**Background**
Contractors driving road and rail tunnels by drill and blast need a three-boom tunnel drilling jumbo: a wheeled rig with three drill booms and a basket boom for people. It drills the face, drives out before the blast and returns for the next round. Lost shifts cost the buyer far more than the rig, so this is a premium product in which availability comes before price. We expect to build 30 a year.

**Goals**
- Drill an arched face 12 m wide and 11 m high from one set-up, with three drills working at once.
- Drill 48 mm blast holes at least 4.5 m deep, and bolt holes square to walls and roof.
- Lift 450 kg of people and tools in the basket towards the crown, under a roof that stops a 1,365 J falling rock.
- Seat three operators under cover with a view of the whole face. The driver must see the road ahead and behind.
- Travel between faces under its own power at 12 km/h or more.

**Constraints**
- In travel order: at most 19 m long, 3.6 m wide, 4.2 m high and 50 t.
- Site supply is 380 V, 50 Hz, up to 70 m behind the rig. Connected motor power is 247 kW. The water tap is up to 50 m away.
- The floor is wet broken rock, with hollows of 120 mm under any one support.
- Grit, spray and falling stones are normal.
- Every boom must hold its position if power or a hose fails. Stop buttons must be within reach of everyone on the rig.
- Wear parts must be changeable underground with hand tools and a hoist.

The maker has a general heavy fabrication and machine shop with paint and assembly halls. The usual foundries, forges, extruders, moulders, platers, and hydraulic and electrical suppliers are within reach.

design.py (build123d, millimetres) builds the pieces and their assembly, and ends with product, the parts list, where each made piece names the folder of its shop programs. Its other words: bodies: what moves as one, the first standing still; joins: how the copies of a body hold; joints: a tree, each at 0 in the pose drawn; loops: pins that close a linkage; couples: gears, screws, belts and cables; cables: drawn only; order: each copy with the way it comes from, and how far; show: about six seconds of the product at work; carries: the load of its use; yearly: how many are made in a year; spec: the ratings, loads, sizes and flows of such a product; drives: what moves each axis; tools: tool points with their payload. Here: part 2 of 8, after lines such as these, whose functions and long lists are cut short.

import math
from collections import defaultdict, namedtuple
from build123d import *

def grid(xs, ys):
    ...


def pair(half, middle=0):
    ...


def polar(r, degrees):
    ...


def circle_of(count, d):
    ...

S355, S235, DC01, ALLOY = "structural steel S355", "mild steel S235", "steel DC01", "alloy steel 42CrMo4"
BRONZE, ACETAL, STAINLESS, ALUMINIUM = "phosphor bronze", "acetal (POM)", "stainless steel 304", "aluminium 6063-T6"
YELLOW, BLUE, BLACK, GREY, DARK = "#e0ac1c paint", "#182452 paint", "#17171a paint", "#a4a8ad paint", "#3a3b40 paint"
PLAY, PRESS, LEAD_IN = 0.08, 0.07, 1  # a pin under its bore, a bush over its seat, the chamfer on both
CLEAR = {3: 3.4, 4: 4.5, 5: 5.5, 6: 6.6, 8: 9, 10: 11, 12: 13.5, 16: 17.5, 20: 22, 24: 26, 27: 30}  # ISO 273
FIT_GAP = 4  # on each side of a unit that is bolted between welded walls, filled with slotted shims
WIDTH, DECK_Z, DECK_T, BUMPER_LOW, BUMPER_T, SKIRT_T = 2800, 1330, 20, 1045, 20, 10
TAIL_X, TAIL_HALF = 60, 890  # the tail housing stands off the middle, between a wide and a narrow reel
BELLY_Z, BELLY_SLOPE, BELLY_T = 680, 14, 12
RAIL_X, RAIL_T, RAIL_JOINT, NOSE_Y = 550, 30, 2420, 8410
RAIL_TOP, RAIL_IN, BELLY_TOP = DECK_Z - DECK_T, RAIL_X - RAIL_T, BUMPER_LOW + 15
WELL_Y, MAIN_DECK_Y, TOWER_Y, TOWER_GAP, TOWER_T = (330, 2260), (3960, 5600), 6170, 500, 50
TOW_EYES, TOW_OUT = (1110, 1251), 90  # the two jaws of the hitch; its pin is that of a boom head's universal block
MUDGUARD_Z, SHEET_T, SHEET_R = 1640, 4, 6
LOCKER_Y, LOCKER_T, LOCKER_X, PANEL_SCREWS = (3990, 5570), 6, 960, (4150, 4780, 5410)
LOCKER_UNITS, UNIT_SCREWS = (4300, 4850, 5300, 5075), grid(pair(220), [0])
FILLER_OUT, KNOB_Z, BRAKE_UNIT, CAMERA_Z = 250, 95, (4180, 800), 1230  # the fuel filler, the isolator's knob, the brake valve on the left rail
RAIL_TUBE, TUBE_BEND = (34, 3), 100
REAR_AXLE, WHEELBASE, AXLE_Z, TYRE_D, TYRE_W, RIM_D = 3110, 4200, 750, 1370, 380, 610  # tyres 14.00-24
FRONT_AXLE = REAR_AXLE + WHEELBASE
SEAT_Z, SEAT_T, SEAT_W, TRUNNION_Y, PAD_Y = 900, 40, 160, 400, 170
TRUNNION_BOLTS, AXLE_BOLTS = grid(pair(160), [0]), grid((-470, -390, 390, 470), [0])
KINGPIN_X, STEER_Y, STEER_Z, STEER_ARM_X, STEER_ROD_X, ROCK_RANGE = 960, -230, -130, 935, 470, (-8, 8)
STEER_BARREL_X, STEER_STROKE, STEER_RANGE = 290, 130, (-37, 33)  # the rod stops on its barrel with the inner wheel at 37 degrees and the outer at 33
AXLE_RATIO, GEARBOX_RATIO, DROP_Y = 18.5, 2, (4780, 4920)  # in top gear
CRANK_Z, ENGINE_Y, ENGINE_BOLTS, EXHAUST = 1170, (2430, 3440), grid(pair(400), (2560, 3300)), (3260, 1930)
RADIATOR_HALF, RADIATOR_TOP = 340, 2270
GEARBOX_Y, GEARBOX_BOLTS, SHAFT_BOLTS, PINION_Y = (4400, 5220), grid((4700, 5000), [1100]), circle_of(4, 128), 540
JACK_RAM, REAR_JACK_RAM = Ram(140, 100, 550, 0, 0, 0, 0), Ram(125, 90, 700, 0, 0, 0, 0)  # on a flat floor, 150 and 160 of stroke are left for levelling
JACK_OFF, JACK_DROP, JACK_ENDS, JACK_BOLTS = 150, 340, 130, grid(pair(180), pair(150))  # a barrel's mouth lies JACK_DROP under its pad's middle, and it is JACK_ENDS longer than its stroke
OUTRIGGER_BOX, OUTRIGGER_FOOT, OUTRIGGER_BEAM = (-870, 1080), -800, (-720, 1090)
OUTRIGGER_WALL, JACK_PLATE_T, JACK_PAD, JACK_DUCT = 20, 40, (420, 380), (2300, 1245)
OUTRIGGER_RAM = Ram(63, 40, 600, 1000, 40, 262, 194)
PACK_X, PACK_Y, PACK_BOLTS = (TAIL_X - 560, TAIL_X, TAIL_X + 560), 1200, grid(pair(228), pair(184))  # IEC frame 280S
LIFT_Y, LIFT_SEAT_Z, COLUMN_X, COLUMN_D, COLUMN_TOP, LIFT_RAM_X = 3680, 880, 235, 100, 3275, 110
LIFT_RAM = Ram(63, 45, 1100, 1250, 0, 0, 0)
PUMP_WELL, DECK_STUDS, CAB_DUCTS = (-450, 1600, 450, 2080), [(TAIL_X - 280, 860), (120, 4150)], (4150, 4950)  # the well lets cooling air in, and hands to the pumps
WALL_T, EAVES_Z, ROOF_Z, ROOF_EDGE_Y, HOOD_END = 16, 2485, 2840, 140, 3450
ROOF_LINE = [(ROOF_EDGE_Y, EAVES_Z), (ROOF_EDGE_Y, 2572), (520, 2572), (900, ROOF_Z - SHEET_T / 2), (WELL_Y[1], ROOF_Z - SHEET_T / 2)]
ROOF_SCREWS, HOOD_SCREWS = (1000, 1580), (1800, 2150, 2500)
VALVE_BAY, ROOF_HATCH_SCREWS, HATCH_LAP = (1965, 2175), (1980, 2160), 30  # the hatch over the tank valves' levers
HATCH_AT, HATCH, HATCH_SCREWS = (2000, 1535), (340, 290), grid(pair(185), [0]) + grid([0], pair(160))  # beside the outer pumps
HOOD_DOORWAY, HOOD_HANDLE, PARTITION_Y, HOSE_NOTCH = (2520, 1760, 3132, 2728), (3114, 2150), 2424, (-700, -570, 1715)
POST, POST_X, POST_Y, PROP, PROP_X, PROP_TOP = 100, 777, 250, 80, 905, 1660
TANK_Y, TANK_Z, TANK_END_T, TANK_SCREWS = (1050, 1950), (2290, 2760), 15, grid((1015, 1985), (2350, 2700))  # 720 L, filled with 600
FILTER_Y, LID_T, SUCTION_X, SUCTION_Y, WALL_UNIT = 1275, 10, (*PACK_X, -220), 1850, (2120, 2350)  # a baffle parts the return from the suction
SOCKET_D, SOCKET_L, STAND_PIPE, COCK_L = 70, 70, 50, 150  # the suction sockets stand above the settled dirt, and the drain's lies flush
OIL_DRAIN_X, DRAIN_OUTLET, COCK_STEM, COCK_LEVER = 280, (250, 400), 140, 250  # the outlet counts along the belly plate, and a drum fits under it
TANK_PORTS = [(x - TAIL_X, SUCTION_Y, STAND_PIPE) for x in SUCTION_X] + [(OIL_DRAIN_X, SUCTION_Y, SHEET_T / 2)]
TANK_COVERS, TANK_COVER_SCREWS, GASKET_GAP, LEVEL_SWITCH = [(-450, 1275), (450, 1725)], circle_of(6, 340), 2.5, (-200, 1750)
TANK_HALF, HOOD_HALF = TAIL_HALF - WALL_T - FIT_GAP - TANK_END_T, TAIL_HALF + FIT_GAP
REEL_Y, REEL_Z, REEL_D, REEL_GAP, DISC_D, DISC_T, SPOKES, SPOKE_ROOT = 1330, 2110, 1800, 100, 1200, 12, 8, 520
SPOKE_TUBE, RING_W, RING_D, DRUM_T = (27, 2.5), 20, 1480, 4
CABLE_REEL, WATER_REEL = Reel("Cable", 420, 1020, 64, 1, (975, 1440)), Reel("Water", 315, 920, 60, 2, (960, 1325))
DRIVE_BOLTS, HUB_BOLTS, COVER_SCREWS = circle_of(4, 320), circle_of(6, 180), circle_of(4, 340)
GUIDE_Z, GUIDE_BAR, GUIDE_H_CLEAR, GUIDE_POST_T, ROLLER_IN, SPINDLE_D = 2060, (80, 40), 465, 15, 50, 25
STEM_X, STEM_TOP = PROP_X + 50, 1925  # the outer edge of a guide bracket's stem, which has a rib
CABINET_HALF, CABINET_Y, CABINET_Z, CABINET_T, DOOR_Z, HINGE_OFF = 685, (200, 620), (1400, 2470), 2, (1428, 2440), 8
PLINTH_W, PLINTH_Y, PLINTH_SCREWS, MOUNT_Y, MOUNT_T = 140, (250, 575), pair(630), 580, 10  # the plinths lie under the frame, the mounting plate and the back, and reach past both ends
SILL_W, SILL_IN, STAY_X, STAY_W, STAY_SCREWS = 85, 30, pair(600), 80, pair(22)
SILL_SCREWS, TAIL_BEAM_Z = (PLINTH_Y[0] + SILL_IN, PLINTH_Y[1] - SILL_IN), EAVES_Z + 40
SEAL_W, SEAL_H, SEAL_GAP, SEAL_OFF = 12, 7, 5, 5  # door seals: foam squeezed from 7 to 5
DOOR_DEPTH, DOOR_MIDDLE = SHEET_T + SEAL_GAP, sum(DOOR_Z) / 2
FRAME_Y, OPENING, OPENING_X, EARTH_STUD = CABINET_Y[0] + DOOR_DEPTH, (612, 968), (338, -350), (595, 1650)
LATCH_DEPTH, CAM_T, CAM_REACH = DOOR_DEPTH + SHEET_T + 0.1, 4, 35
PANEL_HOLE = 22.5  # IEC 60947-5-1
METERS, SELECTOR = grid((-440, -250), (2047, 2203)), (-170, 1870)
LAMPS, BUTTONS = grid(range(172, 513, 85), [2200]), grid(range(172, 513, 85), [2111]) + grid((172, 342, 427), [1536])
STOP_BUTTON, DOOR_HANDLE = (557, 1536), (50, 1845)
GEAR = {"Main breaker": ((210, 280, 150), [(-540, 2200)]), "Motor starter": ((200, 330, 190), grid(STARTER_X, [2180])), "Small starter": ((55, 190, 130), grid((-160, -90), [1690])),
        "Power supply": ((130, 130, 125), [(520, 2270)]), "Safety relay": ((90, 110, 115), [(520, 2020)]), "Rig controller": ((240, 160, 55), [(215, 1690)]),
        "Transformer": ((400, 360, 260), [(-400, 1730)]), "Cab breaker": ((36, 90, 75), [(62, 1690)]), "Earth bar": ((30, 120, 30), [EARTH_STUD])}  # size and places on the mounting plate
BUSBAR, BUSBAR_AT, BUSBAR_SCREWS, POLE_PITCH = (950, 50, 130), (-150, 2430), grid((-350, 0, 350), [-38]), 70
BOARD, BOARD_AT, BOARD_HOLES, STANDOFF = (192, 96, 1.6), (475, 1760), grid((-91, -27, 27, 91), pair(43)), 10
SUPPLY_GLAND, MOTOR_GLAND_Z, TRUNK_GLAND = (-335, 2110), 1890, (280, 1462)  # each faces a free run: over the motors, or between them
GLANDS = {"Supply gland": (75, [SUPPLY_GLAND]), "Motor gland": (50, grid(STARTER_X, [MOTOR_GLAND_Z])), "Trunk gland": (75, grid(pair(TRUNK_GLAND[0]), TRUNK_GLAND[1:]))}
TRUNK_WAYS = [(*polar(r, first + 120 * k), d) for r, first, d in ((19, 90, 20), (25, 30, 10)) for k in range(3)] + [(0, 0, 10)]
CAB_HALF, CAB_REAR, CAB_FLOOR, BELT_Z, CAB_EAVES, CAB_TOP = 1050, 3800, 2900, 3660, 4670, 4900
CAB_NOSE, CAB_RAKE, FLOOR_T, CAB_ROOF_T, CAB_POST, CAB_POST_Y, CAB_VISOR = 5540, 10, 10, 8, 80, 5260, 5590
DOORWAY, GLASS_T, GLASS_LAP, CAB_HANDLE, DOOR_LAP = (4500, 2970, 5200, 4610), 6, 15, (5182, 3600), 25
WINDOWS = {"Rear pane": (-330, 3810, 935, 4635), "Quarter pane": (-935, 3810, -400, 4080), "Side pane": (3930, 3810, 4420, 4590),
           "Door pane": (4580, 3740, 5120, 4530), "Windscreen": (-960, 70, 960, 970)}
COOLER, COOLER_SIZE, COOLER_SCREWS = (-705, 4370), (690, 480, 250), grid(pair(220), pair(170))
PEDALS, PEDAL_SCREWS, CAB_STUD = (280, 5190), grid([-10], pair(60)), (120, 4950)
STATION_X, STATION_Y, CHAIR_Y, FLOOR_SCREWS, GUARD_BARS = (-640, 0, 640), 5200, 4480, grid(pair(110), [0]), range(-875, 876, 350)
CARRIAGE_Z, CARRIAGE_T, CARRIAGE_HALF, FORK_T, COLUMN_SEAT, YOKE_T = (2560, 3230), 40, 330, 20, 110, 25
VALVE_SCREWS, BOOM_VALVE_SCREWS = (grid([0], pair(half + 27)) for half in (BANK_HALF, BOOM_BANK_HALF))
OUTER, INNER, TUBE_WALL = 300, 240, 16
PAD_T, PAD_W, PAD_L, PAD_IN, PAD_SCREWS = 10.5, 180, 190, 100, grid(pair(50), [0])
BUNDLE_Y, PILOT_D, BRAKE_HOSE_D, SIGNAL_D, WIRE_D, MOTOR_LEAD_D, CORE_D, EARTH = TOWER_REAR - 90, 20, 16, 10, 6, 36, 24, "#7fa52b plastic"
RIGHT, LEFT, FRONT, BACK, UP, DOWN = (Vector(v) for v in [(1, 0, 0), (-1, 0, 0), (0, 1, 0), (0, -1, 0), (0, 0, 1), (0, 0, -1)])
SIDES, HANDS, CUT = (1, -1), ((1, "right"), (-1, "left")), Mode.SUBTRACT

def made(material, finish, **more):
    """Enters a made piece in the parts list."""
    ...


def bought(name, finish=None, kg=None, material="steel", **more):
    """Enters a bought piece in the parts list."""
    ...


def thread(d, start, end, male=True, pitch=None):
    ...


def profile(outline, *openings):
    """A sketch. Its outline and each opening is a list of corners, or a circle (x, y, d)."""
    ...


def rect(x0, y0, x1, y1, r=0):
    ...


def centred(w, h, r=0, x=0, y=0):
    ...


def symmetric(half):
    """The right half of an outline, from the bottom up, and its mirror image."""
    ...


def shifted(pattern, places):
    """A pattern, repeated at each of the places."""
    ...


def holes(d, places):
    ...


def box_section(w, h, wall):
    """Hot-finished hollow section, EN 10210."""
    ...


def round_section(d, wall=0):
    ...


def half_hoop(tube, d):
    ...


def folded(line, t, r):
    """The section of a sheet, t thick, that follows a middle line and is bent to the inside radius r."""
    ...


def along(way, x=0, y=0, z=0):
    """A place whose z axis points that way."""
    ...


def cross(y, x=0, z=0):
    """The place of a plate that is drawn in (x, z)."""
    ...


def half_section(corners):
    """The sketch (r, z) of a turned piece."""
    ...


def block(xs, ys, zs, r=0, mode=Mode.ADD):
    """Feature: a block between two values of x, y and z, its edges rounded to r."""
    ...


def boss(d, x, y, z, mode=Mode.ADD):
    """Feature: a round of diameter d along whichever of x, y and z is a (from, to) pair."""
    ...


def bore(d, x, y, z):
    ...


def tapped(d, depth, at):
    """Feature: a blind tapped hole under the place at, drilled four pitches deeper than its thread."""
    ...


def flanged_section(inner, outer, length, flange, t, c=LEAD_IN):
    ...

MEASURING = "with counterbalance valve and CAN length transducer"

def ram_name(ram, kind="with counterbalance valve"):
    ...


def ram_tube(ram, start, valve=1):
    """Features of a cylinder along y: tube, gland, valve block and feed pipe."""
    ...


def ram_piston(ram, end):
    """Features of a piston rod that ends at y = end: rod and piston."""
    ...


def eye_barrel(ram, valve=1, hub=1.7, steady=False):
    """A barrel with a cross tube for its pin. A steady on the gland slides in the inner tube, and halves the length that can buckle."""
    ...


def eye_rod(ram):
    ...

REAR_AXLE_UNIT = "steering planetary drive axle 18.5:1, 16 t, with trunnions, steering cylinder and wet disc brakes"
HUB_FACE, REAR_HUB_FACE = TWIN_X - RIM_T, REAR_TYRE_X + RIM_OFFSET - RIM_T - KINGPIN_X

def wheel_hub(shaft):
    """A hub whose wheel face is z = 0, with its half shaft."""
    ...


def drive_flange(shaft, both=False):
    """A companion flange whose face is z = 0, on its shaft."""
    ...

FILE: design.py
@bought(REAR_AXLE_UNIT, "steel")
def make_rear_half_shafts():
    with BuildPart() as p:
        boss(50, pair(KINGPIN_X), 0, 0)
        with Locations(*grid(pair(KINGPIN_X), [0])):
            Sphere(35, rotation=(0, 90, 0))
    return p.part


@bought(REAR_AXLE_UNIT, BLACK, 45, "cast iron")
def make_trunnion():
    top = SEAT_Z - AXLE_Z
    with BuildPart() as p:
        extrude(Plane.XZ * profile([(0, 0, 110), (110, top), (-110, top)], (0, 0, 150.2)), 60, both=True)
        extrude(Pos(0, 0, top) * profile(centred(400, 120), *holes(CLEAR[20], TRUNNION_BOLTS)), -40)
    return p.part


def knuckle(s):
    """A steering knuckle about its kingpin, for the side s."""
    arm, end = s * (STEER_ARM_X - KINGPIN_X), s * (REAR_HUB_FACE - 170.2)
    with BuildPart() as p:
        boss(330, (s * 110, end), 0, 0)
        for up in SIDES:
            extrude(Pos(0, 0, up * 115.1) * profile([(0, 0, 60), (s * 130, 0, 65)], (0, 0, 60.2)), 34.9, both=True)
        extrude(Pos(0, 0, STEER_Z + 20.2) * profile([(0, -70, 30), (arm, STEER_Y, 32)]), 28)
        boss(30, arm, STEER_Y, pair(21, STEER_Z))
        boss(44, arm, STEER_Y, (STEER_Z - 32, STEER_Z - 20.2))
        bore(70.2, (0, end), 0, 0)
    return p.part


@bought(REAR_AXLE_UNIT, BLACK, 95, "cast iron")
def make_right_knuckle():
    return knuckle(1)


@bought(REAR_AXLE_UNIT, BLACK, 95, "cast iron")
def make_left_knuckle():
    return knuckle(-1)


@bought(REAR_AXLE_UNIT, "chrome", 15)
def make_steering_rod():
    with BuildPart() as p:
        boss(50, pair(STEER_ROD_X - 35), 0, 0)
        for s in SIDES:
            block((s * (STEER_BARREL_X + STEER_STROKE), s * (STEER_ROD_X + 25)), pair(22), (20.2, 45))
            boss(30, s * STEER_ROD_X, 0, pair(21))
            boss(44, s * STEER_ROD_X, 0, (-32, -20.2))
    return p.part


@bought(REAR_AXLE_UNIT, BLACK, 6)
def make_track_rod():
    ends = [(0, 0), (STEER_ARM_X - STEER_ROD_X, 0)]
    with BuildPart() as p:
        extrude(profile([(*end, 28) for end in ends], *holes(30.1, ends)), 20, both=True)
    return p.part


@bought(REAR_AXLE_UNIT, BLACK, 150)
def make_rear_hub():
    with BuildPart() as p:
        add(wheel_hub(REAR_HUB_FACE - 18))
        with Locations((0, 0, -REAR_HUB_FACE)):
            Sphere(35.1, mode=CUT)  # socket of the drive joint
    return p.part


@bought(REAR_AXLE_UNIT, "steel", 15)
def make_rear_pinion():
    return drive_flange(PINION_Y - 26)


DIESEL = "six-cylinder diesel engine 162 kW, 800 N m, with radiator, silencer, gear pump, 24 V starter motor, alternator and CAN control unit with run input"
GEARBOX = "powershift gearbox with torque converter, long drop, two outputs, CAN shift valves and spring-applied parking and emergency brake 3.2 kN m"


@bought(DIESEL, DARK, 760, "cast iron")
def make_engine():
    (rear, front), foot = ENGINE_Y, DECK_Z - CRANK_Z
    with BuildPart() as p:
        block(pair(210), (rear, front - 110), (-170, 560), 30)
        block(pair(150), (rear + 30, front - 150), (540, 720), 35)  # head and rocker cover
        boss(420, 0, (front - 130, front), 0)
        block(pair(RADIATOR_HALF), (rear - 130, rear + 12), (foot + 5, RADIATOR_TOP - CRANK_Z), 15)  # radiator and fan cowl
        boss(560, 0, (rear, rear + 40), 620)
        boss(240, 290, (rear + 250, front - 120), 760)  # silencer
        boss(80, (290, TAIL_X + TAIL_HALF - 10), EXHAUST[0], EXHAUST[1] - CRANK_Z)
        boss(110, -250, (2700, 2900), 330)  # gear pump
        boss(230, -290, (rear + 400, front - 120), 760)  # air cleaner
        boss(110, pair(290), rear + 600, 680)
        for y in {y for _, y in ENGINE_BOLTS}:
            block(pair(440), pair(50, y), (foot, foot + 30))
        for x, y in ENGINE_BOLTS:
            bore(CLEAR[20], x, y, (foot, foot + 30))
        bore(60.2, 0, (front - 100, front), 0)
    return p.part


@bought(DIESEL, "steel")
def make_engine_flange():
    return drive_flange(125)


@bought("exhaust tail pipe 80, with band clamp", "stainless steel", material=STAINLESS)
def make_tail_pipe():
    with BuildPart() as p:
        boss(83, 0, 0, (0, 200))
        boss(90, 0, 0, (5, 35))
        bore(80, 0, 0, (0, 200))
    return p.part


@bought("dual-circuit brake valve with charging valve, three 1.4 L accumulators, pressure sensors and 24 V parking brake release", DARK, 32)
def make_brake_valve():
    with BuildPart() as p:
        extrude(profile(centred(110, 490, 8), *holes(CLEAR[10], VALVE_SCREWS)), 10)
        block(pair(50), pair(200), (0, 100))
        for y in (-138, 0, 138):
            boss(36, 0, y, (100, 125))
            block(pair(62), pair(62, y), (115, 240), 55)
    return p.part


@bought(GEARBOX, DARK, 520, "cast iron")
def make_gearbox():
    rear, front = GEARBOX_Y
    with BuildPart() as p:
        block(pair(260), (rear + 200, front), (580, 1290), 60)
        boss(260, 0, (rear, rear + 260), CRANK_Z)
        boss(200, 0, (rear, rear + 260), AXLE_Z)
        for y, z in GEARBOX_BOLTS:
            boss(110, pair(RAIL_IN - FIT_GAP), y, z)
            for s in SIDES:
                bore(20, (s * RAIL_IN, s * (RAIL_IN - 50)), y, z)
        bore(60.2, 0, GEARBOX_Y, AXLE_Z)
        bore(60.2, 0, (rear, DROP_Y[0]), CRANK_Z)
        block(pair(108), (DROP_Y[0] - 0.2, DROP_Y[1] + 0.2), (AXLE_Z - 108, CRANK_Z + 108), mode=CUT)
        bore(60.2, 0, (DROP_Y[0] - 40, DROP_Y[1] + 40), (AXLE_Z + CRANK_Z) / 2)
    return p.part


def drop_gear(shaft):
    with BuildPart() as p:
        add(shaft)
        boss((CRANK_Z - AXLE_Z) / 2 - 0.1, 0, 0, tuple(GEARBOX_Y[0] - 25.2 - y for y in DROP_Y))
    return p.part


@bought(GEARBOX, "steel")
def make_gearbox_input():
    return drop_gear(drive_flange(DROP_Y[1] - GEARBOX_Y[0]))


@bought(GEARBOX, "steel")
def make_gearbox_layshaft():
    return drop_gear(Solid.make_cylinder(30, 190, Plane.XY.offset(GEARBOX_Y[0] - DROP_Y[1] - 50)))


@bought(GEARBOX, "steel")
def make_gearbox_output():
    return drop_gear(drive_flange(GEARBOX_Y[1] - GEARBOX_Y[0] + 50.4, both=True))


SHAFT_SPANS = {"Engine shaft": (ENGINE_Y[1] + 25.2, GEARBOX_Y[0] - 25.2), "Rear shaft": (REAR_AXLE + PINION_Y, GEARBOX_Y[0] - 25.2), "Front shaft": (GEARBOX_Y[1] + 25.2, FRONT_AXLE - PINION_Y)}


def cardan_shaft(start, end):
    length = end - start
    with BuildPart() as p:
        boss(80, 0, 0, (0, length))
        for z, s in ((0, 1), (length, -1)):
            extrude(Pos(0, 0, z) * profile((0, 0, 160), *holes(CLEAR[12], SHAFT_BOLTS)), s * 12)
            boss(44, pair(55), 0, z + s * 80)
            boss(44, 0, pair(55), z + s * 80)
    return p.part


@bought("cardan shaft, flange 160, 910 long", BLACK, 28)
def make_engine_shaft():
    return cardan_shaft(*SHAFT_SPANS["Engine shaft"])


@bought("cardan shaft, flange 160, 725 long", BLACK, 25)
def make_rear_shaft():
    return cardan_shaft(*SHAFT_SPANS["Rear shaft"])


@bought("cardan shaft, flange 160, 1525 long", BLACK, 36)
def make_front_shaft():
    return cardan_shaft(*SHAFT_SPANS["Front shaft"])


# ======== Jacks and outriggers
JACK = "jack with side pad, foot, lock valve and CAN pressure sensor"


def jack_top(ram):
    return ram.stroke + JACK_ENDS - JACK_DROP


def jack_barrel(ram):
    with BuildPart() as p:
        boss(ram.bore + 35, JACK_OFF, 0, (-JACK_DROP, jack_top(ram)))
        extrude(Plane.YZ * profile(centred(*JACK_PAD, 20), *holes(20, JACK_BOLTS)), 35)
        block((34, JACK_OFF), pair(55), pair(JACK_DROP - 20))
        bore(ram.bore, JACK_OFF, 0, (45 - JACK_DROP, jack_top(ram) - 25))
        bore(ram.rod + 0.2, JACK_OFF, 0, (-JACK_DROP, 0))
    return p.part


def jack_rod(ram):
    r, piston, top = ram.rod / 2, ram.bore / 2 - 0.1, ram.stroke + JACK_ENDS + 20
    with BuildPart() as p:
        revolve(half_section([(0, 0), (120, 0), (120, 20), (r, 42), (r, top - 50), (piston, top - 50), (piston, top), (0, top)]), Axis.Z)
    return p.part


@bought(ram_name(JACK_RAM, JACK), GREY)
def make_jack_barrel():
    return jack_barrel(JACK_RAM)


@bought(ram_name(JACK_RAM, JACK), "chrome")
def make_jack_rod():
    return jack_rod(JACK_RAM)


@bought(ram_name(REAR_JACK_RAM, JACK), GREY)
def make_rear_jack_barrel():
    return jack_barrel(REAR_JACK_RAM)


@bought(ram_name(REAR_JACK_RAM, JACK), "chrome")
def make_rear_jack_rod():
    return jack_rod(REAR_JACK_RAM)


@made(S355, BLUE)
def make_outrigger_box():
    start, mouth = OUTRIGGER_BOX
    return outer_tube(mouth - start, [OUTRIGGER_FOOT - start], [mouth - start - PAD_IN])


@made(S355, BLUE)
def make_outrigger_beam():
    start, end = OUTRIGGER_BEAM
    return inner_tube(end - start, OUTRIGGER_FOOT + OUTRIGGER_RAM.closed - start, OUTRIGGER_WALL)


@made(S355, BLUE)
def make_jack_plate():
    with BuildPart() as p:
        extrude(profile(centred(JACK_PAD[0] + 10, 590, 20), *holes(CLEAR[20], JACK_BOLTS)), JACK_PLATE_T / 2, both=True)
    return p.part


@made(S355, BLUE)
def make_jack_stop():
    w, h = JACK_PAD
    with BuildPart() as p:
        extrude(profile(rect(20 - w / 2, h / 2, w / 2 - 20, h / 2 + 60)), RAIL_T / 2, both=True)
    return p.part


@made(S355, BLUE)
def make_jack_brace():
    with BuildPart() as p:
        extrude(profile(centred(2 * RAIL_IN, JACK_PAD[1] + 80)), DECK_T / 2, both=True)
    return p.part


@made(S355, BLUE)
def make_box_doubler():
    with BuildPart() as p:
        extrude(profile(centred(OUTER - 20, PAD_L, 10), *holes(24, PAD_SCREWS)), JACK_PLATE_T / 2, both=True)
    return p.part


@made(S355, BLUE)
def make_tow_gusset():
    with BuildPart() as p:
        extrude(profile([(0, 0), (0, TOW_EYES[0] - RAIL_T - RAIL_TOP), (300, 0)]), RAIL_T / 2, both=True)
    return p.part


@bought(ram_name(OUTRIGGER_RAM, MEASURING), BLACK)
def make_outrigger_barrel():
    return eye_barrel(OUTRIGGER_RAM)


@bought(ram_name(OUTRIGGER_RAM, MEASURING), "chrome")
def make_outrigger_rod():
    return eye_rod(OUTRIGGER_RAM)


# ======== Units in the side lockers
def skid(length):
    """Feature: the tapped base of a unit that stands in a locker."""
    add(Solid.extrude(profile(centred(640, length, 15)), (0, 0, 30)))
    for x, y in UNIT_SCREWS:
        bore(12, x, y, (0, 27))


@bought("screw compressor 1.6 m3/min, 8 bar, with 11 kW 380 V motor", GREY, 210)
def make_compressor():
    with BuildPart() as p:
        boss(300, (-320, 90), -80, 170)
        block((90, 310), (-200, 40), (25, 330), 25)
        boss(190, 100, 145, (25, 520))
        skid(500)
    return p.part


@bought("air receiver 80 L, 11 bar", BLUE, 40)
def make_air_receiver():
    with BuildPart() as p:
        boss(380, pair(370), 0, 214)
        fillet(p.edges().filter_by(GeomType.CIRCLE), 110)
        skid(300)
    return p.part


@bought("shank lubricator 24 V on its rail: 6 L oil tank with sight glass and level switch, and metering pump", GREY, 9, "aluminium")
def make_shank_lubricator():
    with BuildPart() as p:
        block((0, 320), (-25, 60), (24, 280), 8)
        block((-120, 1), (-25, 60), (24, 200), 8)  # metering pump
        boss(40, (320, 335), 0, KNOB_Z)  # sight glass
        boss(50, 260, 18, (280, 305))  # filler
        skid(120)
    return p.part


@bought("water booster pump 300 L/min, 15 bar, with 11 kW 380 V motor", "#2a5fa8 paint", 150)
def make_water_pump():
    with BuildPart() as p:
        boss(280, (-330, 60), 0, 162)
        boss(170, (60, 370), 0, 162)
        boss(70, 320, 0, (162, 320))
        skid(300)
    return p.part


@bought("diesel tank 150 L with filler and gauge", "black plastic", 25, "HDPE")
def make_fuel_tank():
    with BuildPart() as p:
        block(pair(350), pair(250), (24, 480), 45)
        boss(90, -FILLER_OUT, 0, (470, 620))
        skid(400)
    return p.part


@bought("starter battery 12 V 125 Ah in its tray", "black plastic", 42, "PP")
def make_battery():
    with BuildPart() as p:
        block(pair(256), pair(95), (24, 230), 8)
        for y in pair(55):
            boss(18, -220, y, (230, 250))
        skid(230)
    return p.part


@bought("battery isolator 24 V on its rail, with lockable knob on a long shaft, 500 A starter fuse and 50 A supply fuse", "black plastic", 4, "PA6")
def make_battery_isolator():
    with BuildPart() as p:
        block((-190, 10), pair(55), (24, 160), 8)
        boss(16, (-420, -180), 0, KNOB_Z)
        boss(50, (-462, -420), 0, KNOB_Z)
        skid(120)
    return p.part


# ======== Tail housing
@made(S355, YELLOW)
def make_tail_wall():
    (near, far), top, eaves = WELL_Y, ROOF_Z - SHEET_T, ROOF_LINE[1][1] - SHEET_T / 2 - 1
    outline = [(near, DECK_Z), (far, DECK_Z), (far, top), (ROOF_LINE[3][0] + 6, top), (ROOF_LINE[2][0] + 4, eaves), (ROOF_EDGE_Y + 10, eaves), (ROOF_EDGE_Y + 10, EAVES_Z), (near, EAVES_Z)]
    drive = [(REEL_Y, REEL_Z, 251), *holes(16, shifted(DRIVE_BOLTS, [(REEL_Y, REEL_Z)]))]
    vents = [centred(520, 40, 19, y, z) for y, z in grid((850, 1450), range(1430, 1800, 80))]
    hatch = [centred(*HATCH, 30, *HATCH_AT), *holes(8, shifted(HATCH_SCREWS, [HATCH_AT]))]
    with BuildPart() as p:
        extrude(profile(outline, *drive, *vents, *hatch, *holes(12, TANK_SCREWS), *holes(8, grid([far - 25], HOOD_SCREWS)), *holes(10, shifted(VALVE_SCREWS, [WALL_UNIT]))), WALL_T / 2, both=True)
        for y in ROOF_SCREWS + ROOF_HATCH_SCREWS:
            tapped(8, 18, along(FRONT, y, top))
    return p.part


@made(S235, YELLOW)
def make_pump_hatch():
    with BuildPart() as p:
        extrude(profile(centred(HATCH[0] + 60, HATCH[1] + 60, 30), *holes(CLEAR[8], HATCH_SCREWS)), SHEET_T / 2, both=True)
    return p.part


@made(S235, DARK)
def make_tail_roof():
    with BuildPart() as p:
        extrude(folded(ROOF_LINE, SHEET_T, SHEET_R), TAIL_HALF, both=True)
        for y, x in grid(ROOF_SCREWS + ROOF_HATCH_SCREWS, pair(TAIL_HALF - WALL_T / 2)):
            bore(CLEAR[8], y, pair(10, ROOF_Z), x)
        bore(220, FILTER_Y, pair(10, ROOF_Z), 0)  # to fill the tank and change the filter
        block(VALVE_BAY, pair(10, ROOF_Z), pair(TAIL_HALF - 90), mode=CUT)
    return p.part


@made(S235, DARK)
def make_roof_hatch():
    near, far = VALVE_BAY
    with BuildPart() as p:
        extrude(profile(rect(-HOOD_HALF, near - HATCH_LAP, HOOD_HALF, far + HATCH_LAP, 10), *holes(CLEAR[8], grid(pair(TAIL_HALF - WALL_T / 2), ROOF_HATCH_SCREWS))), SHEET_T / 2, both=True)
    return p.part


def hood_line(inset=0):
    x, z, shoulder = HOOD_HALF + SHEET_T / 2 - inset, ROOF_Z + SHEET_T / 2 + 5 - inset, MUDGUARD_Z
    return [(x, shoulder), (x, z), (-x, z), (-x, shoulder)]


@made(S235, YELLOW)
def make_engine_hood():
    length = HOOD_END - WELL_Y[1] + 50
    with BuildPart() as p:
        extrude(folded(hood_line(), SHEET_T, SHEET_R), length)
        for high in HOOD_SCREWS:
            bore(CLEAR[8], pair(WIDTH / 2), high, length - 25)
        block(pair(WIDTH / 2), HOOD_DOORWAY[1::2], [HOOD_END - y for y in HOOD_DOORWAY[::2]], mode=CUT)
        bore(100, (0, WIDTH / 2), EXHAUST[1], HOOD_END - EXHAUST[0])
    return p.part


@made(S235, YELLOW)
def make_hood_front():
    (x, low), (_, high) = hood_line(SHEET_T / 2)[:2]
    with BuildPart() as p:
        extrude(profile(rect(-x, low + 2, x, high, SHEET_R), *[centred(420, 28, 12, *at) for at in grid(pair(600), range(1850, 2600, 90))]), SHEET_T / 2, both=True)
    return p.part


@made(S235, YELLOW)
def make_hood_partition():
    """Shuts the hood round the radiator: the fan draws from the tail's vents and well, and blows out by the doors and the hood's front."""
    (left, right), (near, far, notch), top = pair(HOOD_HALF, TAIL_X), HOSE_NOTCH, hood_line(SHEET_T / 2)[1][1]
    cowl, wall, low, shoulder = RADIATOR_HALF + 3, RAIL_X - LOCKER_T - 3, DECK_Z + 2, MUDGUARD_Z + 2
    outline = [(cowl, low), (wall, low), (wall, shoulder), (right, shoulder), *rect(left, low, right, top, SHEET_R)[2:], (left, shoulder), (near, shoulder), (near, notch), (far, notch),
               (far, shoulder), (-wall, shoulder), (-wall, low), (-cowl, low), (-cowl, RADIATOR_TOP + 3), (cowl, RADIATOR_TOP + 3)]
    with BuildPart() as p:
        extrude(profile(outline), SHEET_T / 2, both=True)
    return p.part


def door_leaf(doorway, handle, *openings):
    near, sill, far, lintel = doorway
    with BuildPart() as p:
        extrude(profile(rect(near - DOOR_LAP, sill - DOOR_LAP, far + DOOR_LAP, lintel + DOOR_LAP, 20), *openings, (*handle, PANEL_HOLE)), SHEET_T / 2, both=True)
    return p.part


@made(S235, YELLOW)
def make_hood_door():
    near, sill, far, lintel = HOOD_DOORWAY
    return door_leaf(HOOD_DOORWAY, HOOD_HANDLE, *[rect(near + 60, z, far - 90, z + 28, 12) for z in range(sill + 50, lintel - 60, 70)])


@made(S355, YELLOW)
def make_tail_post():
    with BuildPart() as p:
        extrude(round_section(POST, 8), EAVES_Z - DECK_Z)
    return p.part


@made(S355, YELLOW)
def make_tail_beam():
    with BuildPart() as p:
        extrude(box_section(POST, 80, 8), TAIL_HALF - WALL_T, both=True)
        for z, step in grid(STAY_X, STAY_SCREWS):
            bore(8, (-POST, 0), 0, z + step)
    return p.part


@made(S355, YELLOW)
def make_guide_prop():
    with BuildPart() as p:
        extrude(round_section(PROP, 8), PROP_TOP - DECK_Z - WALL_T)
    return p.part


@made(S355, YELLOW)
def make_prop_cap():
    with BuildPart() as p:
        extrude(profile(rect(POST_X + POST / 2, -55, STEM_X + 15, 55)), WALL_T / 2, both=True)
    return p.part


@made(S355, BLUE)
def make_plinth():
    high = CABINET_Z[0] - DECK_Z
    with BuildPart() as p:
        extrude(box_section(PLINTH_W, high, 10), CABINET_HALF + 10, both=True)
        for z in PLINTH_SCREWS:
            bore(10, SILL_IN, (0, high), z)
    return p.part


@made(S235, YELLOW)
def make_tank_trough():
    (near, far), (low, high) = TANK_Y, TANK_Z
    with BuildPart() as p:
        extrude(folded([(near, high), (near, low), (far, low), (far, high)], SHEET_T, SHEET_R), TANK_HALF, both=True)
        for x, y, _ in TANK_PORTS:
            bore(SOCKET_D + 0.4, y, pair(SHEET_T, low), x)
    return p.part


@made(S235, YELLOW)
def make_tank_lid():
    screws = grid(pair(85), [FILTER_Y]) + shifted(TANK_COVER_SCREWS, TANK_COVERS)
    with BuildPart() as p:
        extrude(profile(rect(-TANK_HALF, TANK_Y[0] - 10, TANK_HALF, TANK_Y[1] + 10), (0, FILTER_Y, 121), *holes(290, TANK_COVERS), (*LEVEL_SWITCH, 20), *holes(8, screws)), LID_T / 2, both=True)
    return p.part


@made(S235, YELLOW)
def make_tank_baffle():
    """The oil goes round both its ends."""
    with BuildPart() as p:
        extrude(profile(rect(160 - TANK_HALF, TANK_Z[0] + SHEET_T / 2, TANK_HALF - 160, TANK_Z[1])), SHEET_T / 2, both=True)
    return p.part


@made(S235, YELLOW)
def make_tank_cover():
    with BuildPart() as p:
        extrude(profile((0, 0, 380), *holes(CLEAR[8], TANK_COVER_SCREWS)), LID_T / 2, both=True)
    return p.part


@bought("flat gasket for a 380 cleaning cover, NBR 3", "black rubber", material="rubber NBR")
def make_cover_gasket():
    with BuildPart() as p:
        extrude(profile((0, 0, 380), (0, 0, 292), *holes(CLEAR[8], TANK_COVER_SCREWS)), 1.5, both=True)
    return p.part


G2 = dict(d=59.6, pitch=2.309)  # ISO 228


@bought("weld-in pipe socket G2, EN 10241", "steel", material=S235, threads=[thread(start=(0, 0, -SOCKET_L), end=(0, 0, 30 - SOCKET_L), male=False, **G2)])
def make_tank_socket():
    with BuildPart() as p:
        extrude(profile((0, 0, SOCKET_D), (0, 0, G2["d"])), -SOCKET_L)
    return p.part


def ball_valve(shut):
    """Its long stem reaches out from under the tank, and its lever stands up in front of it."""
    with BuildPart() as p:
        extrude(profile(circle_of(6, 86)), 20)
        boss(90, 0, 0, (20, 95))
        boss(G2["d"], 0, 0, (-24, COCK_L))
        boss(20, 0, (0, -COCK_STEM), 58)
        extrude(cross(2 - COCK_STEM, 0, 58) * profile(rect(-12, -COCK_LEVER, 12, 12)), 6)
        for span in [(-24, 25), (90, COCK_L)] if shut else [(-24, COCK_L)]:
            bore(48, 0, 0, span)
    return p.part


BALL_VALVE = dict(finish="brass", kg=3, material="brass", threads=[thread(start=(0, 0, 0), end=(0, 0, -24), **G2)])


@bought("suction ball valve G2 with stem extension, bonded seal, hose tail and hose clip", **BALL_VALVE)
def make_tank_valve():
    return ball_valve(shut=False)


@bought("drain ball valve G2 with stem extension, bonded seal, hose tail and hose clip, lockable shut", **BALL_VALVE)
def make_drain_valve():
    return ball_valve(shut=True)


@bought("weld-in drain coupling G2 with hose tail, hose clip and sealed screw cap", "steel", material=S235)
def make_drain_coupling():
    with BuildPart() as p:
        boss(SOCKET_D, 0, 0, (-20, BELLY_T + 10))
        boss(38, 0, 0, (0, SOCKET_L))
        extrude(Pos(0, 0, -20) * profile(circle_of(6, 86)), -25)
        bore(32, 0, 0, (-20, SOCKET_L))
    return p.part


@bought("oil level and temperature sensor 24 V, M20, 400 long", "aluminium", 0.6, "aluminium", threads=[thread(20, (0, 0, 0), (0, 0, -12))])
def make_level_sensor():
    with BuildPart() as p:
        boss(50, 0, 0, (0, 45))
        boss(20, 0, 0, (-12, 0))
        boss(14, 0, 0, (-400, 0))
    return p.part


@made(S235, YELLOW)
def make_tank_end():
    with BuildPart() as p:
        extrude(profile(rect(TANK_Y[0] - 60, TANK_Z[0] - 15, TANK_Y[1] + 60, TANK_Z[1] + 20, 10), *holes(CLEAR[12], TANK_SCREWS)), TANK_END_T / 2, both=True)
    return p.part


@bought("tank-top return filter 10 um with gasket, filler and breather", "aluminium", 7, "aluminium")
def make_return_filter():
    with BuildPart() as p:
        extrude(profile((0, 0, 200), *holes(CLEAR[8], grid(pair(85), [0]))), 10)
        boss(120, 0, 0, (-330, 55))
    return p.part


@bought("brazed plate oil cooler 120 kW, water-cooled", "stainless steel", 30, STAINLESS)
def make_oil_cooler():
    with BuildPart() as p:
        extrude(profile(centred(110, 490, 8), *holes(CLEAR[10], VALVE_SCREWS)), 10)
        extrude(profile(centred(190, 410, 30)), 250)
    return p.part


@bought("hydraulic power pack: 75 kW 380 V motor, bell housing, two variable and two gear pumps", "#2a5fa8 paint", 760, "cast iron")
def make_power_pack():
    axis = 280
    with BuildPart() as p:
        extrude(Plane.XZ * Pos(0, axis) * profile([polar(205 + 25 * (k // 2 % 2), k * 5) for k in range(72)]), 300, both=True)
        boss(470, 0, (-480, -300), axis)
        boss(500, 0, (300, 340), axis)
        boss(330, 0, (340, 560), axis)
        block(pair(115), (560, 850), pair(120, axis), 25)
        boss(140, 0, (850, 1000), axis)
        block(pair(110), (-290, -80), (axis, 600), 12)  # terminal box
        block(pair(120), pair(230), (0, 100))
        extrude(profile(centred(520, 470, 15), *holes(CLEAR[20], PACK_BOLTS)), 30)
        for x, y in PACK_BOLTS:
            bore(44, x, y, (30, 600))
    return p.part


# ======== Reels
def spoked_disc():
    """The outline of a reel's disc, with a slot for each spoke."""
    disc = profile((0, 0, DISC_D))
    return disc.cut(*[Rot(0, 0, k * 360 / SPOKES) * profile(rect(SPOKE_ROOT, -SPOKE_TUBE[0] / 2 - 0.1, DISC_D, SPOKE_TUBE[0] / 2 + 0.1)) for k in range(SPOKES)])


@made(S355, YELLOW)
def make_inner_disc():
    with BuildPart() as p:
        extrude(spoked_disc(), DISC_T / 2, both=True)
        bore(101, 0, 0, pair(DISC_T))
        for x, y in HUB_BOLTS:
            bore(CLEAR[16], x, y, pair(DISC_T))
    return p.part


@made(S355, YELLOW)
def make_outer_disc():
    with BuildPart() as p:
        extrude(spoked_disc(), DISC_T / 2, both=True)
        bore(290, 0, 0, pair(DISC_T))
        for x, y in COVER_SCREWS:
            bore(8, x, y, pair(DISC_T))
    return p.part


@made(S235, YELLOW)
def make_hub_cover():
    with BuildPart() as p:
        extrude(profile((0, 0, 380), *holes(CLEAR[8], COVER_SCREWS)), SHEET_T / 2, both=True)
    return p.part


@made(S235, DARK)
def make_spoke():
    with BuildPart() as p:
        extrude(round_section(*SPOKE_TUBE), REEL_D / 2 - RAIL_TUBE[0] - SPOKE_ROOT - 0.15)
    return p.part


@made(S235, DARK)
def make_reel_rim():
    return half_hoop(RAIL_TUBE, REEL_D - RAIL_TUBE[0])


@made(S235, DARK)
def make_reel_ring():
    with BuildPart() as p:
        extrude(round_section(RING_D, DRUM_T), RING_W / 2, both=True)
    return p.part


def reel_drum(reel):
    with BuildPart() as p:
        extrude(round_section(reel.core, DRUM_T), reel.width - DISC_T)
        bore(reel.line + 26, 0, (0, -reel.core), (reel.width - DISC_T) / 2)
    return p.part


def coil(reel):
    """The turns that are still on a reel."""
    turns, r = (reel.width - 30) // reel.line, reel.line / 2
    low, outer = -turns * r, reel.core / 2 + (reel.layers - 0.5) * reel.line
    crowns = [corner for k in range(turns) for corner in ((outer, low + (2 * k + 1) * r, r - 1), (outer, low + (2 * k + 2) * r))]
    with BuildPart() as p:
        revolve(half_section([(reel.core / 2 + 0.1, low + 1), *crowns[:-1], (reel.core / 2 + 0.1, -low - 1)]), Axis.Z)
    return p.part

@made(S235, YELLOW)
def make_cable_drum():
    return reel_drum(CABLE_REEL)


@made(S235, YELLOW)
def make_water_drum():
    return reel_drum(WATER_REEL)


@bought("trailing cable 3 x 240 + 3 x 50 mm2, 64 mm, 1 kV, 100 m", "black rubber", 200, "rubber")
def make_cable_coil():
    """The last layer, 21 m at 9.5 kg a metre; the rest lies along the tunnel, where it can cool."""
    return coil(CABLE_REEL)


@bought("water hose 2 inch, 16 bar, 60 m", "black rubber", 110, "rubber EPDM")
def make_water_coil():
    return coil(WATER_REEL)


REEL_DRIVE = "hollow-shaft hydraulic gear motor 1500 N m with brake and output bearing"


@bought(REEL_DRIVE, DARK, 70, "cast iron")
def make_reel_motor():
    with BuildPart() as p:
        extrude(Pos(0, 0, -WALL_T) * profile(centred(284, 284, 30), *holes(CLEAR[16], DRIVE_BOLTS)), -24)
        boss(250, 0, 0, (-230, 55))
        bore(130.2, 0, 0, (-230, 55))
        bore(180.2, 0, 0, (-0.2, 40.2))
        for y in pair(100):
            bore(10, 0, y, (-230, -205))
    return p.part


@bought(REEL_DRIVE, "steel", 25)
def make_reel_hub():
    face = REEL_GAP - DISC_T / 2
    with BuildPart() as p:
        extrude(Pos(0, 0, face) * profile((0, 0, 230), *holes(16, HUB_BOLTS)), 55.2 - face)
        boss(130, 0, 0, (-225, face))
        boss(180, 0, 0, (0, 40))  # output bearing
        boss(100, 0, 0, (face, face + DISC_T))
        bore(80, 0, 0, (-225, face + DISC_T))
    return p.part


def shaft_end_unit(d, length):
    with BuildPart() as p:
        extrude(profile((0, 0, 240), *holes(CLEAR[10], grid([0], pair(100)))), 10)
        boss(d, 0, 0, (0, length))
    return p.part


@bought("slip ring 4 x 630 A, 1 kV, enclosed, with CAN turn counter", GREY, 28)
def make_slip_ring():
    return shaft_end_unit(175, 320)


@bought("water swivel 2 inch, 25 bar", "brass", 7, "brass")
def make_water_swivel():
    return shaft_end_unit(110, 170)


def guide_bracket(reel):
    post, reach = POST_X + POST / 2, reel.guide[1]
    with BuildPart() as p:
        extrude(profile([(post, PROP_TOP), (STEM_X, PROP_TOP), (STEM_X, STEM_TOP), (reach, GUIDE_Z - 25), (reach, GUIDE_Z), (post, GUIDE_Z)]), WALL_T / 2, both=True)
    return p.part


@made(S355, YELLOW)
def make_cable_bracket():
    return guide_bracket(CABLE_REEL)


@made(S355, YELLOW)
def make_water_bracket():
    return guide_bracket(WATER_REEL)


@made(S355, YELLOW)
def make_bracket_rib():
    with BuildPart() as p:
        extrude(profile(rect(-POST / 2, PROP_TOP, POST / 2, STEM_TOP)), SKIRT_T / 2, both=True)
    return p.part


@made(S235, DARK)
def make_cable_guide_bar():
    with BuildPart() as p:
        extrude(box_section(*GUIDE_BAR, 5), CABLE_REEL.guide[1] - CABLE_REEL.guide[0])
    return p.part


@made(S235, DARK)
def make_water_guide_bar():
    with BuildPart() as p:
        extrude(box_section(*GUIDE_BAR, 5), WATER_REEL.guide[1] - WATER_REEL.guide[0])
    return p.part


@made(S235, DARK)
def make_guide_post():
    with BuildPart() as p:
        extrude(profile(centred(GUIDE_POST_T, 50)), GUIDE_H_CLEAR)
    return p.part


@made(S235, "steel")
def make_roller_spindle():
    with BuildPart() as p:
        extrude(round_section(SPINDLE_D), GUIDE_H_CLEAR)
    return p.part


@made(STAINLESS, "stainless steel")
def make_guide_roller():
    with BuildPart() as p:
        extrude(round_section(50.8, 12.7), GUIDE_H_CLEAR - 1)
    return p.part


# ======== Switch cabinet
@made(DC01, GREY)
def make_cabinet_shell():
    t = CABINET_T
    (near, far), (low, high) = (CABINET_Y[0] + t / 2, CABINET_Y[1] - t / 2), (CABINET_Z[0] + t / 2, CABINET_Z[1] - t / 2)
    with BuildPart() as p:
        extrude(folded([(FRAME_Y, low), (far, low), (far, high), (near - 20, high), (near - 20, DOOR_Z[1] + 4)], t, t), CABINET_HALF - t, both=True)
        for y, x in grid(SILL_SCREWS, PLINTH_SCREWS):
            bore(CLEAR[10], y, pair(t, low), x)
        for d, places in GLANDS.values():
            for x, z in places:
                bore(d + 0.5, pair(t, far), z, x)
    return p.part


@made(DC01, GREY)
def make_cabinet_end():
    with BuildPart() as p:
        extrude(profile(rect(FRAME_Y, CABINET_Z[0], CABINET_Y[1], CABINET_Z[1])), CABINET_T / 2, both=True)
    return p.part


@made(S235, GREY)
def make_cabinet_frame():
    half, (low, high) = CABINET_HALF - CABINET_T, CABINET_Z
    with BuildPart() as p:
        extrude(profile(rect(-half, low + CABINET_T, half, high - CABINET_T), *[centred(*OPENING, 8, x, DOOR_MIDDLE) for x in OPENING_X]), SHEET_T / 2, both=True)
    return p.part


def gear_screws(piece):
    return grid([0], pair(GEAR[piece][0][1] / 2 + 12))


@made(S235, GREY)
def make_mounting_plate():
    """Stands on the floor over the rear plinth, with an arch before each trunk gland."""
    half, screws = CABINET_HALF - CABINET_T, [at for piece, (_, places) in GEAR.items() for at in shifted(gear_screws(piece), places)]
    (inner, outer), floor, arch = pair(110, TRUNK_GLAND[0]), CABINET_Z[0] + CABINET_T, TRUNK_GLAND[1] + 40
    outline = symmetric([(inner, floor), (inner + 20, arch, -20), (outer - 20, arch, -20), (outer, floor), (half, floor), (half, CABINET_Z[1] - CABINET_T)])
    with BuildPart() as p:
        windows = [(*SUPPLY_GLAND, 130), *holes(95, GLANDS["Motor gland"][1])]
        extrude(profile(outline, *windows, *holes(8, screws + shifted(BUSBAR_SCREWS, [BUSBAR_AT])), *holes(3, shifted(BOARD_HOLES, [BOARD_AT]))), MOUNT_T / 2, both=True)
    return p.part


@made(S235, GREY)
def make_cabinet_sill():
    """Lies on the floor along an end, and ties frame and mounting plate to the screws."""
    x = CABINET_HALF - CABINET_T
    with BuildPart() as p:
        extrude(profile(rect(x - SILL_W, FRAME_Y + SHEET_T, x, MOUNT_Y), *holes(CLEAR[10], grid(PLINTH_SCREWS[1:], SILL_SCREWS))), MOUNT_T / 2, both=True)
    return p.part


@made(S235, GREY)
def make_cabinet_stay():
    """Lies on the roof from the mounting plate to the frame, and is screwed to the tail beam."""
    y, z = POST_Y - (POST + LOCKER_T) / 2, CABINET_Z[1] + LOCKER_T / 2
    with BuildPart() as p:
        extrude(folded([(y, TAIL_BEAM_Z + 20), (y, z), (MOUNT_Y + MOUNT_T, z)], LOCKER_T, LOCKER_T), STAY_W / 2, both=True)
        for x in STAY_SCREWS:
            bore(CLEAR[8], pair(LOCKER_T, y), TAIL_BEAM_Z, x)
    return p.part


@made(S235, GREY)
def make_right_door():
    with BuildPart() as p:
        extrude(profile(rect(3, DOOR_Z[0], CABINET_HALF - 8, DOOR_Z[1], 5), *holes(PANEL_HOLE, [*LAMPS, *BUTTONS, STOP_BUTTON, DOOR_HANDLE])), SHEET_T / 2, both=True)
    return p.part


@made(S235, GREY)
def make_left_door():
    with BuildPart() as p:
        extrude(profile(rect(8 - CABINET_HALF, DOOR_Z[0], -3, DOOR_Z[1], 5), *holes(PANEL_HOLE, [*METERS, SELECTOR])), SHEET_T / 2, both=True)
    return p.part


@made(S235, GREY)
def make_door_tongue():
    with BuildPart() as p:
        extrude(profile(rect(-24, DOOR_Z[0] + 5, 13, DOOR_Z[1] - 5)), SHEET_T / 2, both=True)
    return p.part


@made("aluminium 5052-H32", "aluminium")
def make_warning_plate():
    with BuildPart() as p:
        extrude(profile(centred(200, 150, 5)), 1)
    return p.part


def door_seal(w, h):
    """A foam frame round an opening."""
    inner, outer = 2 * SEAL_OFF, 2 * (SEAL_OFF + SEAL_W)
    with BuildPart() as p:
        extrude(profile(centred(w + outer, h + outer, 8 + SEAL_W), centred(w + inner, h + inner, 8)), SEAL_H)
    return p.part


@bought("self-adhesive EPDM foam seal 12 x 7, 3.3 m", "black rubber", 0.05, "foam")
def make_cabinet_seal():
    return door_seal(*OPENING)


@bought("weld-on earth stud with terminal nut", "zinc steel", material=S235)
def make_earth_stud():
    with BuildPart() as p:
        boss(30, 0, 0, (0, 4))
        extrude(profile(circle_of(6, 15)), 12)
        boss(8, 0, 0, (0, 18))
    return p.part


HINGE = "weld-on friction hinge 720 long, opens 100 degrees"


@bought(HINGE, GREY, material=S235)
def make_hinge_pin():
    with BuildPart() as p:
        boss(7, 0, 0, pair(360))
        for s in SIDES:
            boss(12, 0, 0, (s * 300, s * 360))
            block(pair(3), (0, HINGE_OFF + DOOR_DEPTH), (s * 300, s * 360))
    return p.part


@bought(HINGE, GREY, material=S235)
def make_hinge_leaf():
    with BuildPart() as p:
        extrude(profile([(0, 0, 6), (-8, HINGE_OFF), (-28, HINGE_OFF), (-28, HINGE_OFF - 3), (-10, HINGE_OFF - 3)], (0, 0, 7.1)), 299.8, both=True)
    return p.part


PANEL_THREAD = dict(material="PC", threads=[thread(22, (0, 0, 0), (0, 0, -20), pitch=1)])


def panel_stem():
    """Feature: the M22 stem and contact block of a panel device."""
    boss(22, 0, 0, (-20, 0))
    boss(19, 0, 0, (-50, -20))


def panel_round(d, high):
    with BuildPart() as p:
        revolve(half_section([(0, 0), (15, 0), (15, high - 9), (d / 2 + 0.5, high - 8), (d / 2 - 5, high - 5, 5), (0, high)]), Axis.Z)
        panel_stem()
    return p.part


@bought("pilot lamp 22 mm, 24 V LED, green", "#35f08a plastic", 0.03, **PANEL_THREAD)
def make_green_lamp():
    return panel_round(30, 16)


@bought("pilot lamp 22 mm, 24 V LED, fault", "#402020 plastic", 0.03, **PANEL_THREAD)
def make_fault_lamp():
    return panel_round(30, 16)


@bought("push button 22 mm, 24 V", "black plastic", 0.04, **PANEL_THREAD)
def make_push_button():
    return panel_round(30, 12)


@bought("emergency stop button 22 mm, two NC contacts", "#b3201a plastic", 0.07, **PANEL_THREAD)
def make_stop_button():
    return panel_round(44, 30)


@bought("digital panel meter 72 x 72, 22 mm stem, 24 V", "#d8304a plastic", 0.12, **PANEL_THREAD)
def make_panel_meter():
    with BuildPart() as p:
        extrude(profile(centred(72, 72, 5)), 14)
        block(pair(28), pair(18), (12, 14), mode=CUT)
        panel_stem()
    return p.part


@bought("padlockable cam switch 20 A, 22 mm stem", "black plastic", 0.15, **PANEL_THREAD)
def make_selector_switch():
    with BuildPart() as p:
        extrude(profile(centred(80, 80, 5)), 6)
        boss(40, 0, 0, (6, 16))
        block(pair(6), pair(28), (6, 32))
        panel_stem()
    return p.part


LATCH = "quarter-turn latch with handle, key lock and detents, M22 housing"


@bought(LATCH, DARK, 0.2, "zinc", threads=[thread(22, (0, 0, 0), (0, 0, -12.5), pitch=1)])
def make_latch_housing():
    with BuildPart() as p:
        extrude(profile(centred(48, 160, 8)), 10)
        boss(22, 0, 0, (-12.5, 0))
        bore(14.1, 0, 0, (-13, 10))
        bore(18.2, 0, 0, (1.9, 6.1))
    return p.part


@bought(LATCH, DARK, 0.1, "zinc")
def make_latch_handle():
    end = -LATCH_DEPTH - CAM_T + 0.5
    with BuildPart() as p:
        block(pair(12), (-65, 50), (10.2, 24), 4)
        boss(14, 0, 0, (-LATCH_DEPTH, 12))
        boss(18, 0, 0, (2, 6))
        block(pair(4), pair(4), (end, 0))
        bore(5, 0, 0, (end, 0))
    return p.part


@bought("latch cam 35 long, 8 square", "zinc steel")
def make_latch_cam():
    with BuildPart() as p:
        extrude(profile([(0, 0, 10), (9 - CAM_REACH, 0, 9)], centred(8.1, 8.1)), -CAM_T)
        for s in SIDES:  # ramps that draw the door onto its seal
            extrude(Plane.YZ.offset(-12) * profile([(s * 2, 0), (s * 10, -3.5), (s * 10, 0)][::s]), CAM_REACH, dir=LEFT, mode=CUT)
    return p.part


@bought("large washer ISO 7093, 5", "zinc steel")
def make_cam_washer():
    with BuildPart() as p:
        extrude(profile((0, 0, 15), (0, 0, 5.3)), 1.2)
    return p.part


@bought("panel lock nut M22 x 1", "zinc steel", 0.02, threads=[thread(22, (0, 0, 0), (0, 0, 8), male=False, pitch=1)])
def make_panel_nut():
    with BuildPart() as p:
        extrude(profile(circle_of(6, 33), (0, 0, 22)), 8)
    return p.part


def gland_hexagon(d):
    return circle_of(6, (d + 10) / math.cos(math.pi / 6))


def cable_gland(d, *ways):
    with BuildPart() as p:
        extrude(profile(gland_hexagon(d)), 10)
        boss(d + 6, 0, 0, (10, 50))
        boss(d, 0, 0, (-15, 0))
        for x, y, lead in ways:
            bore(lead, x, y, (-15, 50))
    return p.part


def gland_nut(d):
    with BuildPart() as p:
        extrude(profile(gland_hexagon(d), (0, 0, d)), 8)
    return p.part


def gland_thread(d, length):
    """EN 60423: a gland's thread points to -z, a nut's to +z."""
    return dict(finish="brass", material="brass", threads=[thread(d, (0, 0, 0), (0, 0, length), length < 0, 1.5)])


@bought("cable gland M75 x 1.5, IP68, with strain relief", **gland_thread(75, -15))
def make_supply_gland():
    return cable_gland(75, (0, 0, CABLE_REEL.line))


@bought("cable gland M75 x 1.5, IP68, with strain relief and a seal for seven leads", **gland_thread(75, -15))
def make_trunk_gland():
    return cable_gland(75, *TRUNK_WAYS)


@bought("cable gland M50 x 1.5, IP68, with strain relief", **gland_thread(50, -15))
def make_motor_gland():
    return cable_gland(50, (0, 0, MOTOR_LEAD_D))


@bought("gland lock nut M75 x 1.5", **gland_thread(75, 8))
def make_gland_nut_75():
    return gland_nut(75)


@bought("gland lock nut M50 x 1.5", **gland_thread(50, 8))
def make_gland_nut_50():
    return gland_nut(50)


def switchgear(piece):
    w, h, deep = GEAR[piece][0]
    with BuildPart() as p:
        extrude(profile(centred(w * 0.8, h + 48, 4), *holes(CLEAR[8], gear_screws(piece))), 6)
        block(pair(w / 2), pair(h / 2), (0, deep * 0.75))
        block(pair(w / 2 - 6), pair(h * 0.3), (0, deep), 4)
    return p.part


@bought("moulded-case circuit breaker 630 A, 380 V, set to 500 A, with earth-fault trip, current metering and 24 V motor operator", "black plastic", 9, "bakelite")
def make_main_breaker():
    return switchgear("Main breaker")


@bought("enclosed three-pole busbar 630 A, 380 V, copper 30 x 10, with feed terminals, three 200 A tap-offs and three fused 40 A tap-offs", "#8a8d92 plastic", 11, "PA6-GF30 V0")
def make_busbar():
    w, h, deep = BUSBAR
    with BuildPart() as p:
        extrude(profile(rect(-w / 2, -h, w / 2, h / 2, 4), *holes(CLEAR[8], BUSBAR_SCREWS)), 6)
        block(pair(w / 2), pair(h / 2), (0, deep))
    return p.part


@bought("star-delta starter 75 kW, 380 V, 24 V coils, with 200 A fuses and overload relay", "white plastic", 11, "PA6-GF30 V0")
def make_motor_starter():
    return switchgear("Motor starter")


@bought("direct starter 11 kW, 380 V, 24 V coil, with motor circuit breaker", "white plastic", 1, "PA6-GF30 V0")
def make_small_starter():
    return switchgear("Small starter")


@bought("two-pole residual-current breaker with overcurrent trip, 220 V, 10 A, 30 mA", "white plastic", 0.25, "PA6-GF30 V0")
def make_cab_breaker():
    return switchgear("Cab breaker")


@bought("earth terminal bar, 8 ways", "brass", 0.6, "brass")
def make_earth_bar():
    return switchgear("Earth bar")


@bought("power supply and charger 24 V 40 A, fused", "aluminium", 3, "aluminium")
def make_power_supply():
    return switchgear("Power supply")


@bought("two-channel safety relay 24 V", "yellow plastic", 0.4, "PC V0")
def make_safety_relay():
    return switchgear("Safety relay")


@bought("mobile controller 24 V, CAN and Ethernet, PWM valve outputs", "aluminium", 1.4, "aluminium")
def make_rig_controller():
    return switchgear("Rig controller")


@bought("control transformer 12 kVA, 380 / 220 V, fused on both sides, secondary earthed", DARK, 95)
def make_transformer():
    return switchgear("Transformer")


@made("FR4", "green")
def make_driver_board():
    with BuildPart() as p:
        extrude(profile(centred(*BOARD[:2]), *holes(3.2, BOARD_HOLES)), BOARD[2])
    return p.part


@bought("spacer M3 x 10, male and female", "brass", material="brass", threads=[thread(3, (0, 0, 0), (0, 0, -5)), thread(3, (0, 0, STANDOFF), (0, 0, 3), male=False)])
def make_board_spacer():
    with BuildPart() as p:
        extrude(profile(circle_of(6, 6.35)), STANDOFF)
        boss(3, 0, 0, (-5, 0))
        bore(3, 0, 0, (3, STANDOFF))
    return p.part


# ======== Cab lift and cab
@made(S355, "chrome")
def make_lift_column():
    """Ground bar h9, plated before it is fitted."""
    length = COLUMN_TOP - LIFT_SEAT_Z
    with BuildPart() as p:
        extrude(round_section(COLUMN_D), length)
        for end in (Pos(0, 0, length), along(DOWN)):
            tapped(20, 35, end)
    return p.part


@made(S355, BLUE)
def make_column_socket():
    with BuildPart() as p:
        extrude(profile((0, 0, SEAT_W - 16), (0, 0, COLUMN_D + 0.3)), DECK_T / 2, both=True)
    return p.part


@made(S355, BLACK)
def make_lift_yoke():
    ends = grid(pair(COLUMN_X), [0])
    with BuildPart() as p:
        extrude(profile([(*end, 62) for end in ends], *holes(CLEAR[20], ends), *holes(34, grid(pair(LIFT_RAM_X), [0]))), YOKE_T / 2, both=True)
    return p.part


def carriage_plate(ram_hole):
    with BuildPart() as p:
        outline = centred(2 * CARRIAGE_HALF, 190)
        extrude(profile(outline, *holes(COLUMN_SEAT, grid(pair(COLUMN_X), [0])), *holes(ram_hole, grid(pair(LIFT_RAM_X), [0]))), CARRIAGE_T / 2, both=True)
    return p.part


@made(S355, BLACK)
def make_upper_carriage():
    return carriage_plate(CLEAR[16])


@made(S355, BLACK)
def make_lower_carriage():
    return carriage_plate(96)


@made(BRONZE, "bronze")
def make_column_bush():
    with BuildPart() as p:
        revolve(flanged_section(COLUMN_D + 0.3, COLUMN_SEAT + PRESS, CARRIAGE_T, 125, 5), Axis.Z)
    return p.part


@made(S355, BLACK)
def make_cab_fork():
    back, (low, high) = LIFT_Y - 110, CARRIAGE_Z
    top = high + CARRIAGE_T
    with BuildPart() as p:
        extrude(profile([(back, top), (back, low - 15), (CAB_REAR + 200, low - 15), (CAB_NOSE - 100, CAB_FLOOR - 90), (CAB_NOSE - 100, CAB_FLOOR), (CAB_REAR, CAB_FLOOR), (CAB_REAR, top)]), FORK_T / 2, both=True)
    return p.part


@bought(ram_name(LIFT_RAM, "foot mounted, with lock valve"), BLACK)
def make_lift_barrel():
    with BuildPart() as p:
        ram_tube(LIFT_RAM, 0, valve=0)
        bore(16, 0, (0, 23), 0)
    return p.part


@bought(ram_name(LIFT_RAM, "foot mounted, with lock valve"), "chrome")
def make_lift_rod():
    with BuildPart() as p:
        ram_piston(LIFT_RAM, 0)
        bore(16, 0, (-30, 0), 0)
    return p.part


def window(pane, lap=0):
    x0, y0, x1, y1 = WINDOWS[pane]
    return rect(x0 - lap, y0 - lap, x1 + lap, y1 + lap, 40 + lap)


CAB_IN = CAB_HALF - SHEET_T


@made(S355, BLACK)
def make_cab_floor():
    screws = shifted(FLOOR_SCREWS, grid(STATION_X, (CHAIR_Y, STATION_Y))) + shifted(PEDAL_SCREWS, [PEDALS])
    with BuildPart() as p:
        extrude(profile(rect(-CAB_IN, CAB_REAR + SHEET_T, CAB_IN, CAB_NOSE - SHEET_T), *holes(CLEAR[12], screws), (0, CAB_DUCTS[1], 80)), FLOOR_T / 2, both=True)
    return p.part


@made(S355, BLACK)
def make_cab_post():
    with BuildPart() as p:
        extrude(box_section(CAB_POST, CAB_POST, 8), CAB_TOP - CAB_ROOF_T - CAB_FLOOR - FLOOR_T)
    return p.part


@made(S235, YELLOW)
def make_cab_apron():
    with BuildPart() as p:
        extrude(profile(rect(-CAB_IN, CAB_FLOOR, CAB_IN, BELT_Z)), SHEET_T / 2, both=True)
    return p.part


@made(S235, BLACK)
def make_cab_rear_frame():
    with BuildPart() as p:
        extrude(profile(rect(-CAB_IN, BELT_Z, CAB_IN, CAB_EAVES), window("Rear pane"), window("Quarter pane"), *holes(CLEAR[8], shifted(COOLER_SCREWS, [COOLER])), centred(300, 160, 20, *COOLER)), SHEET_T / 2, both=True)
    return p.part
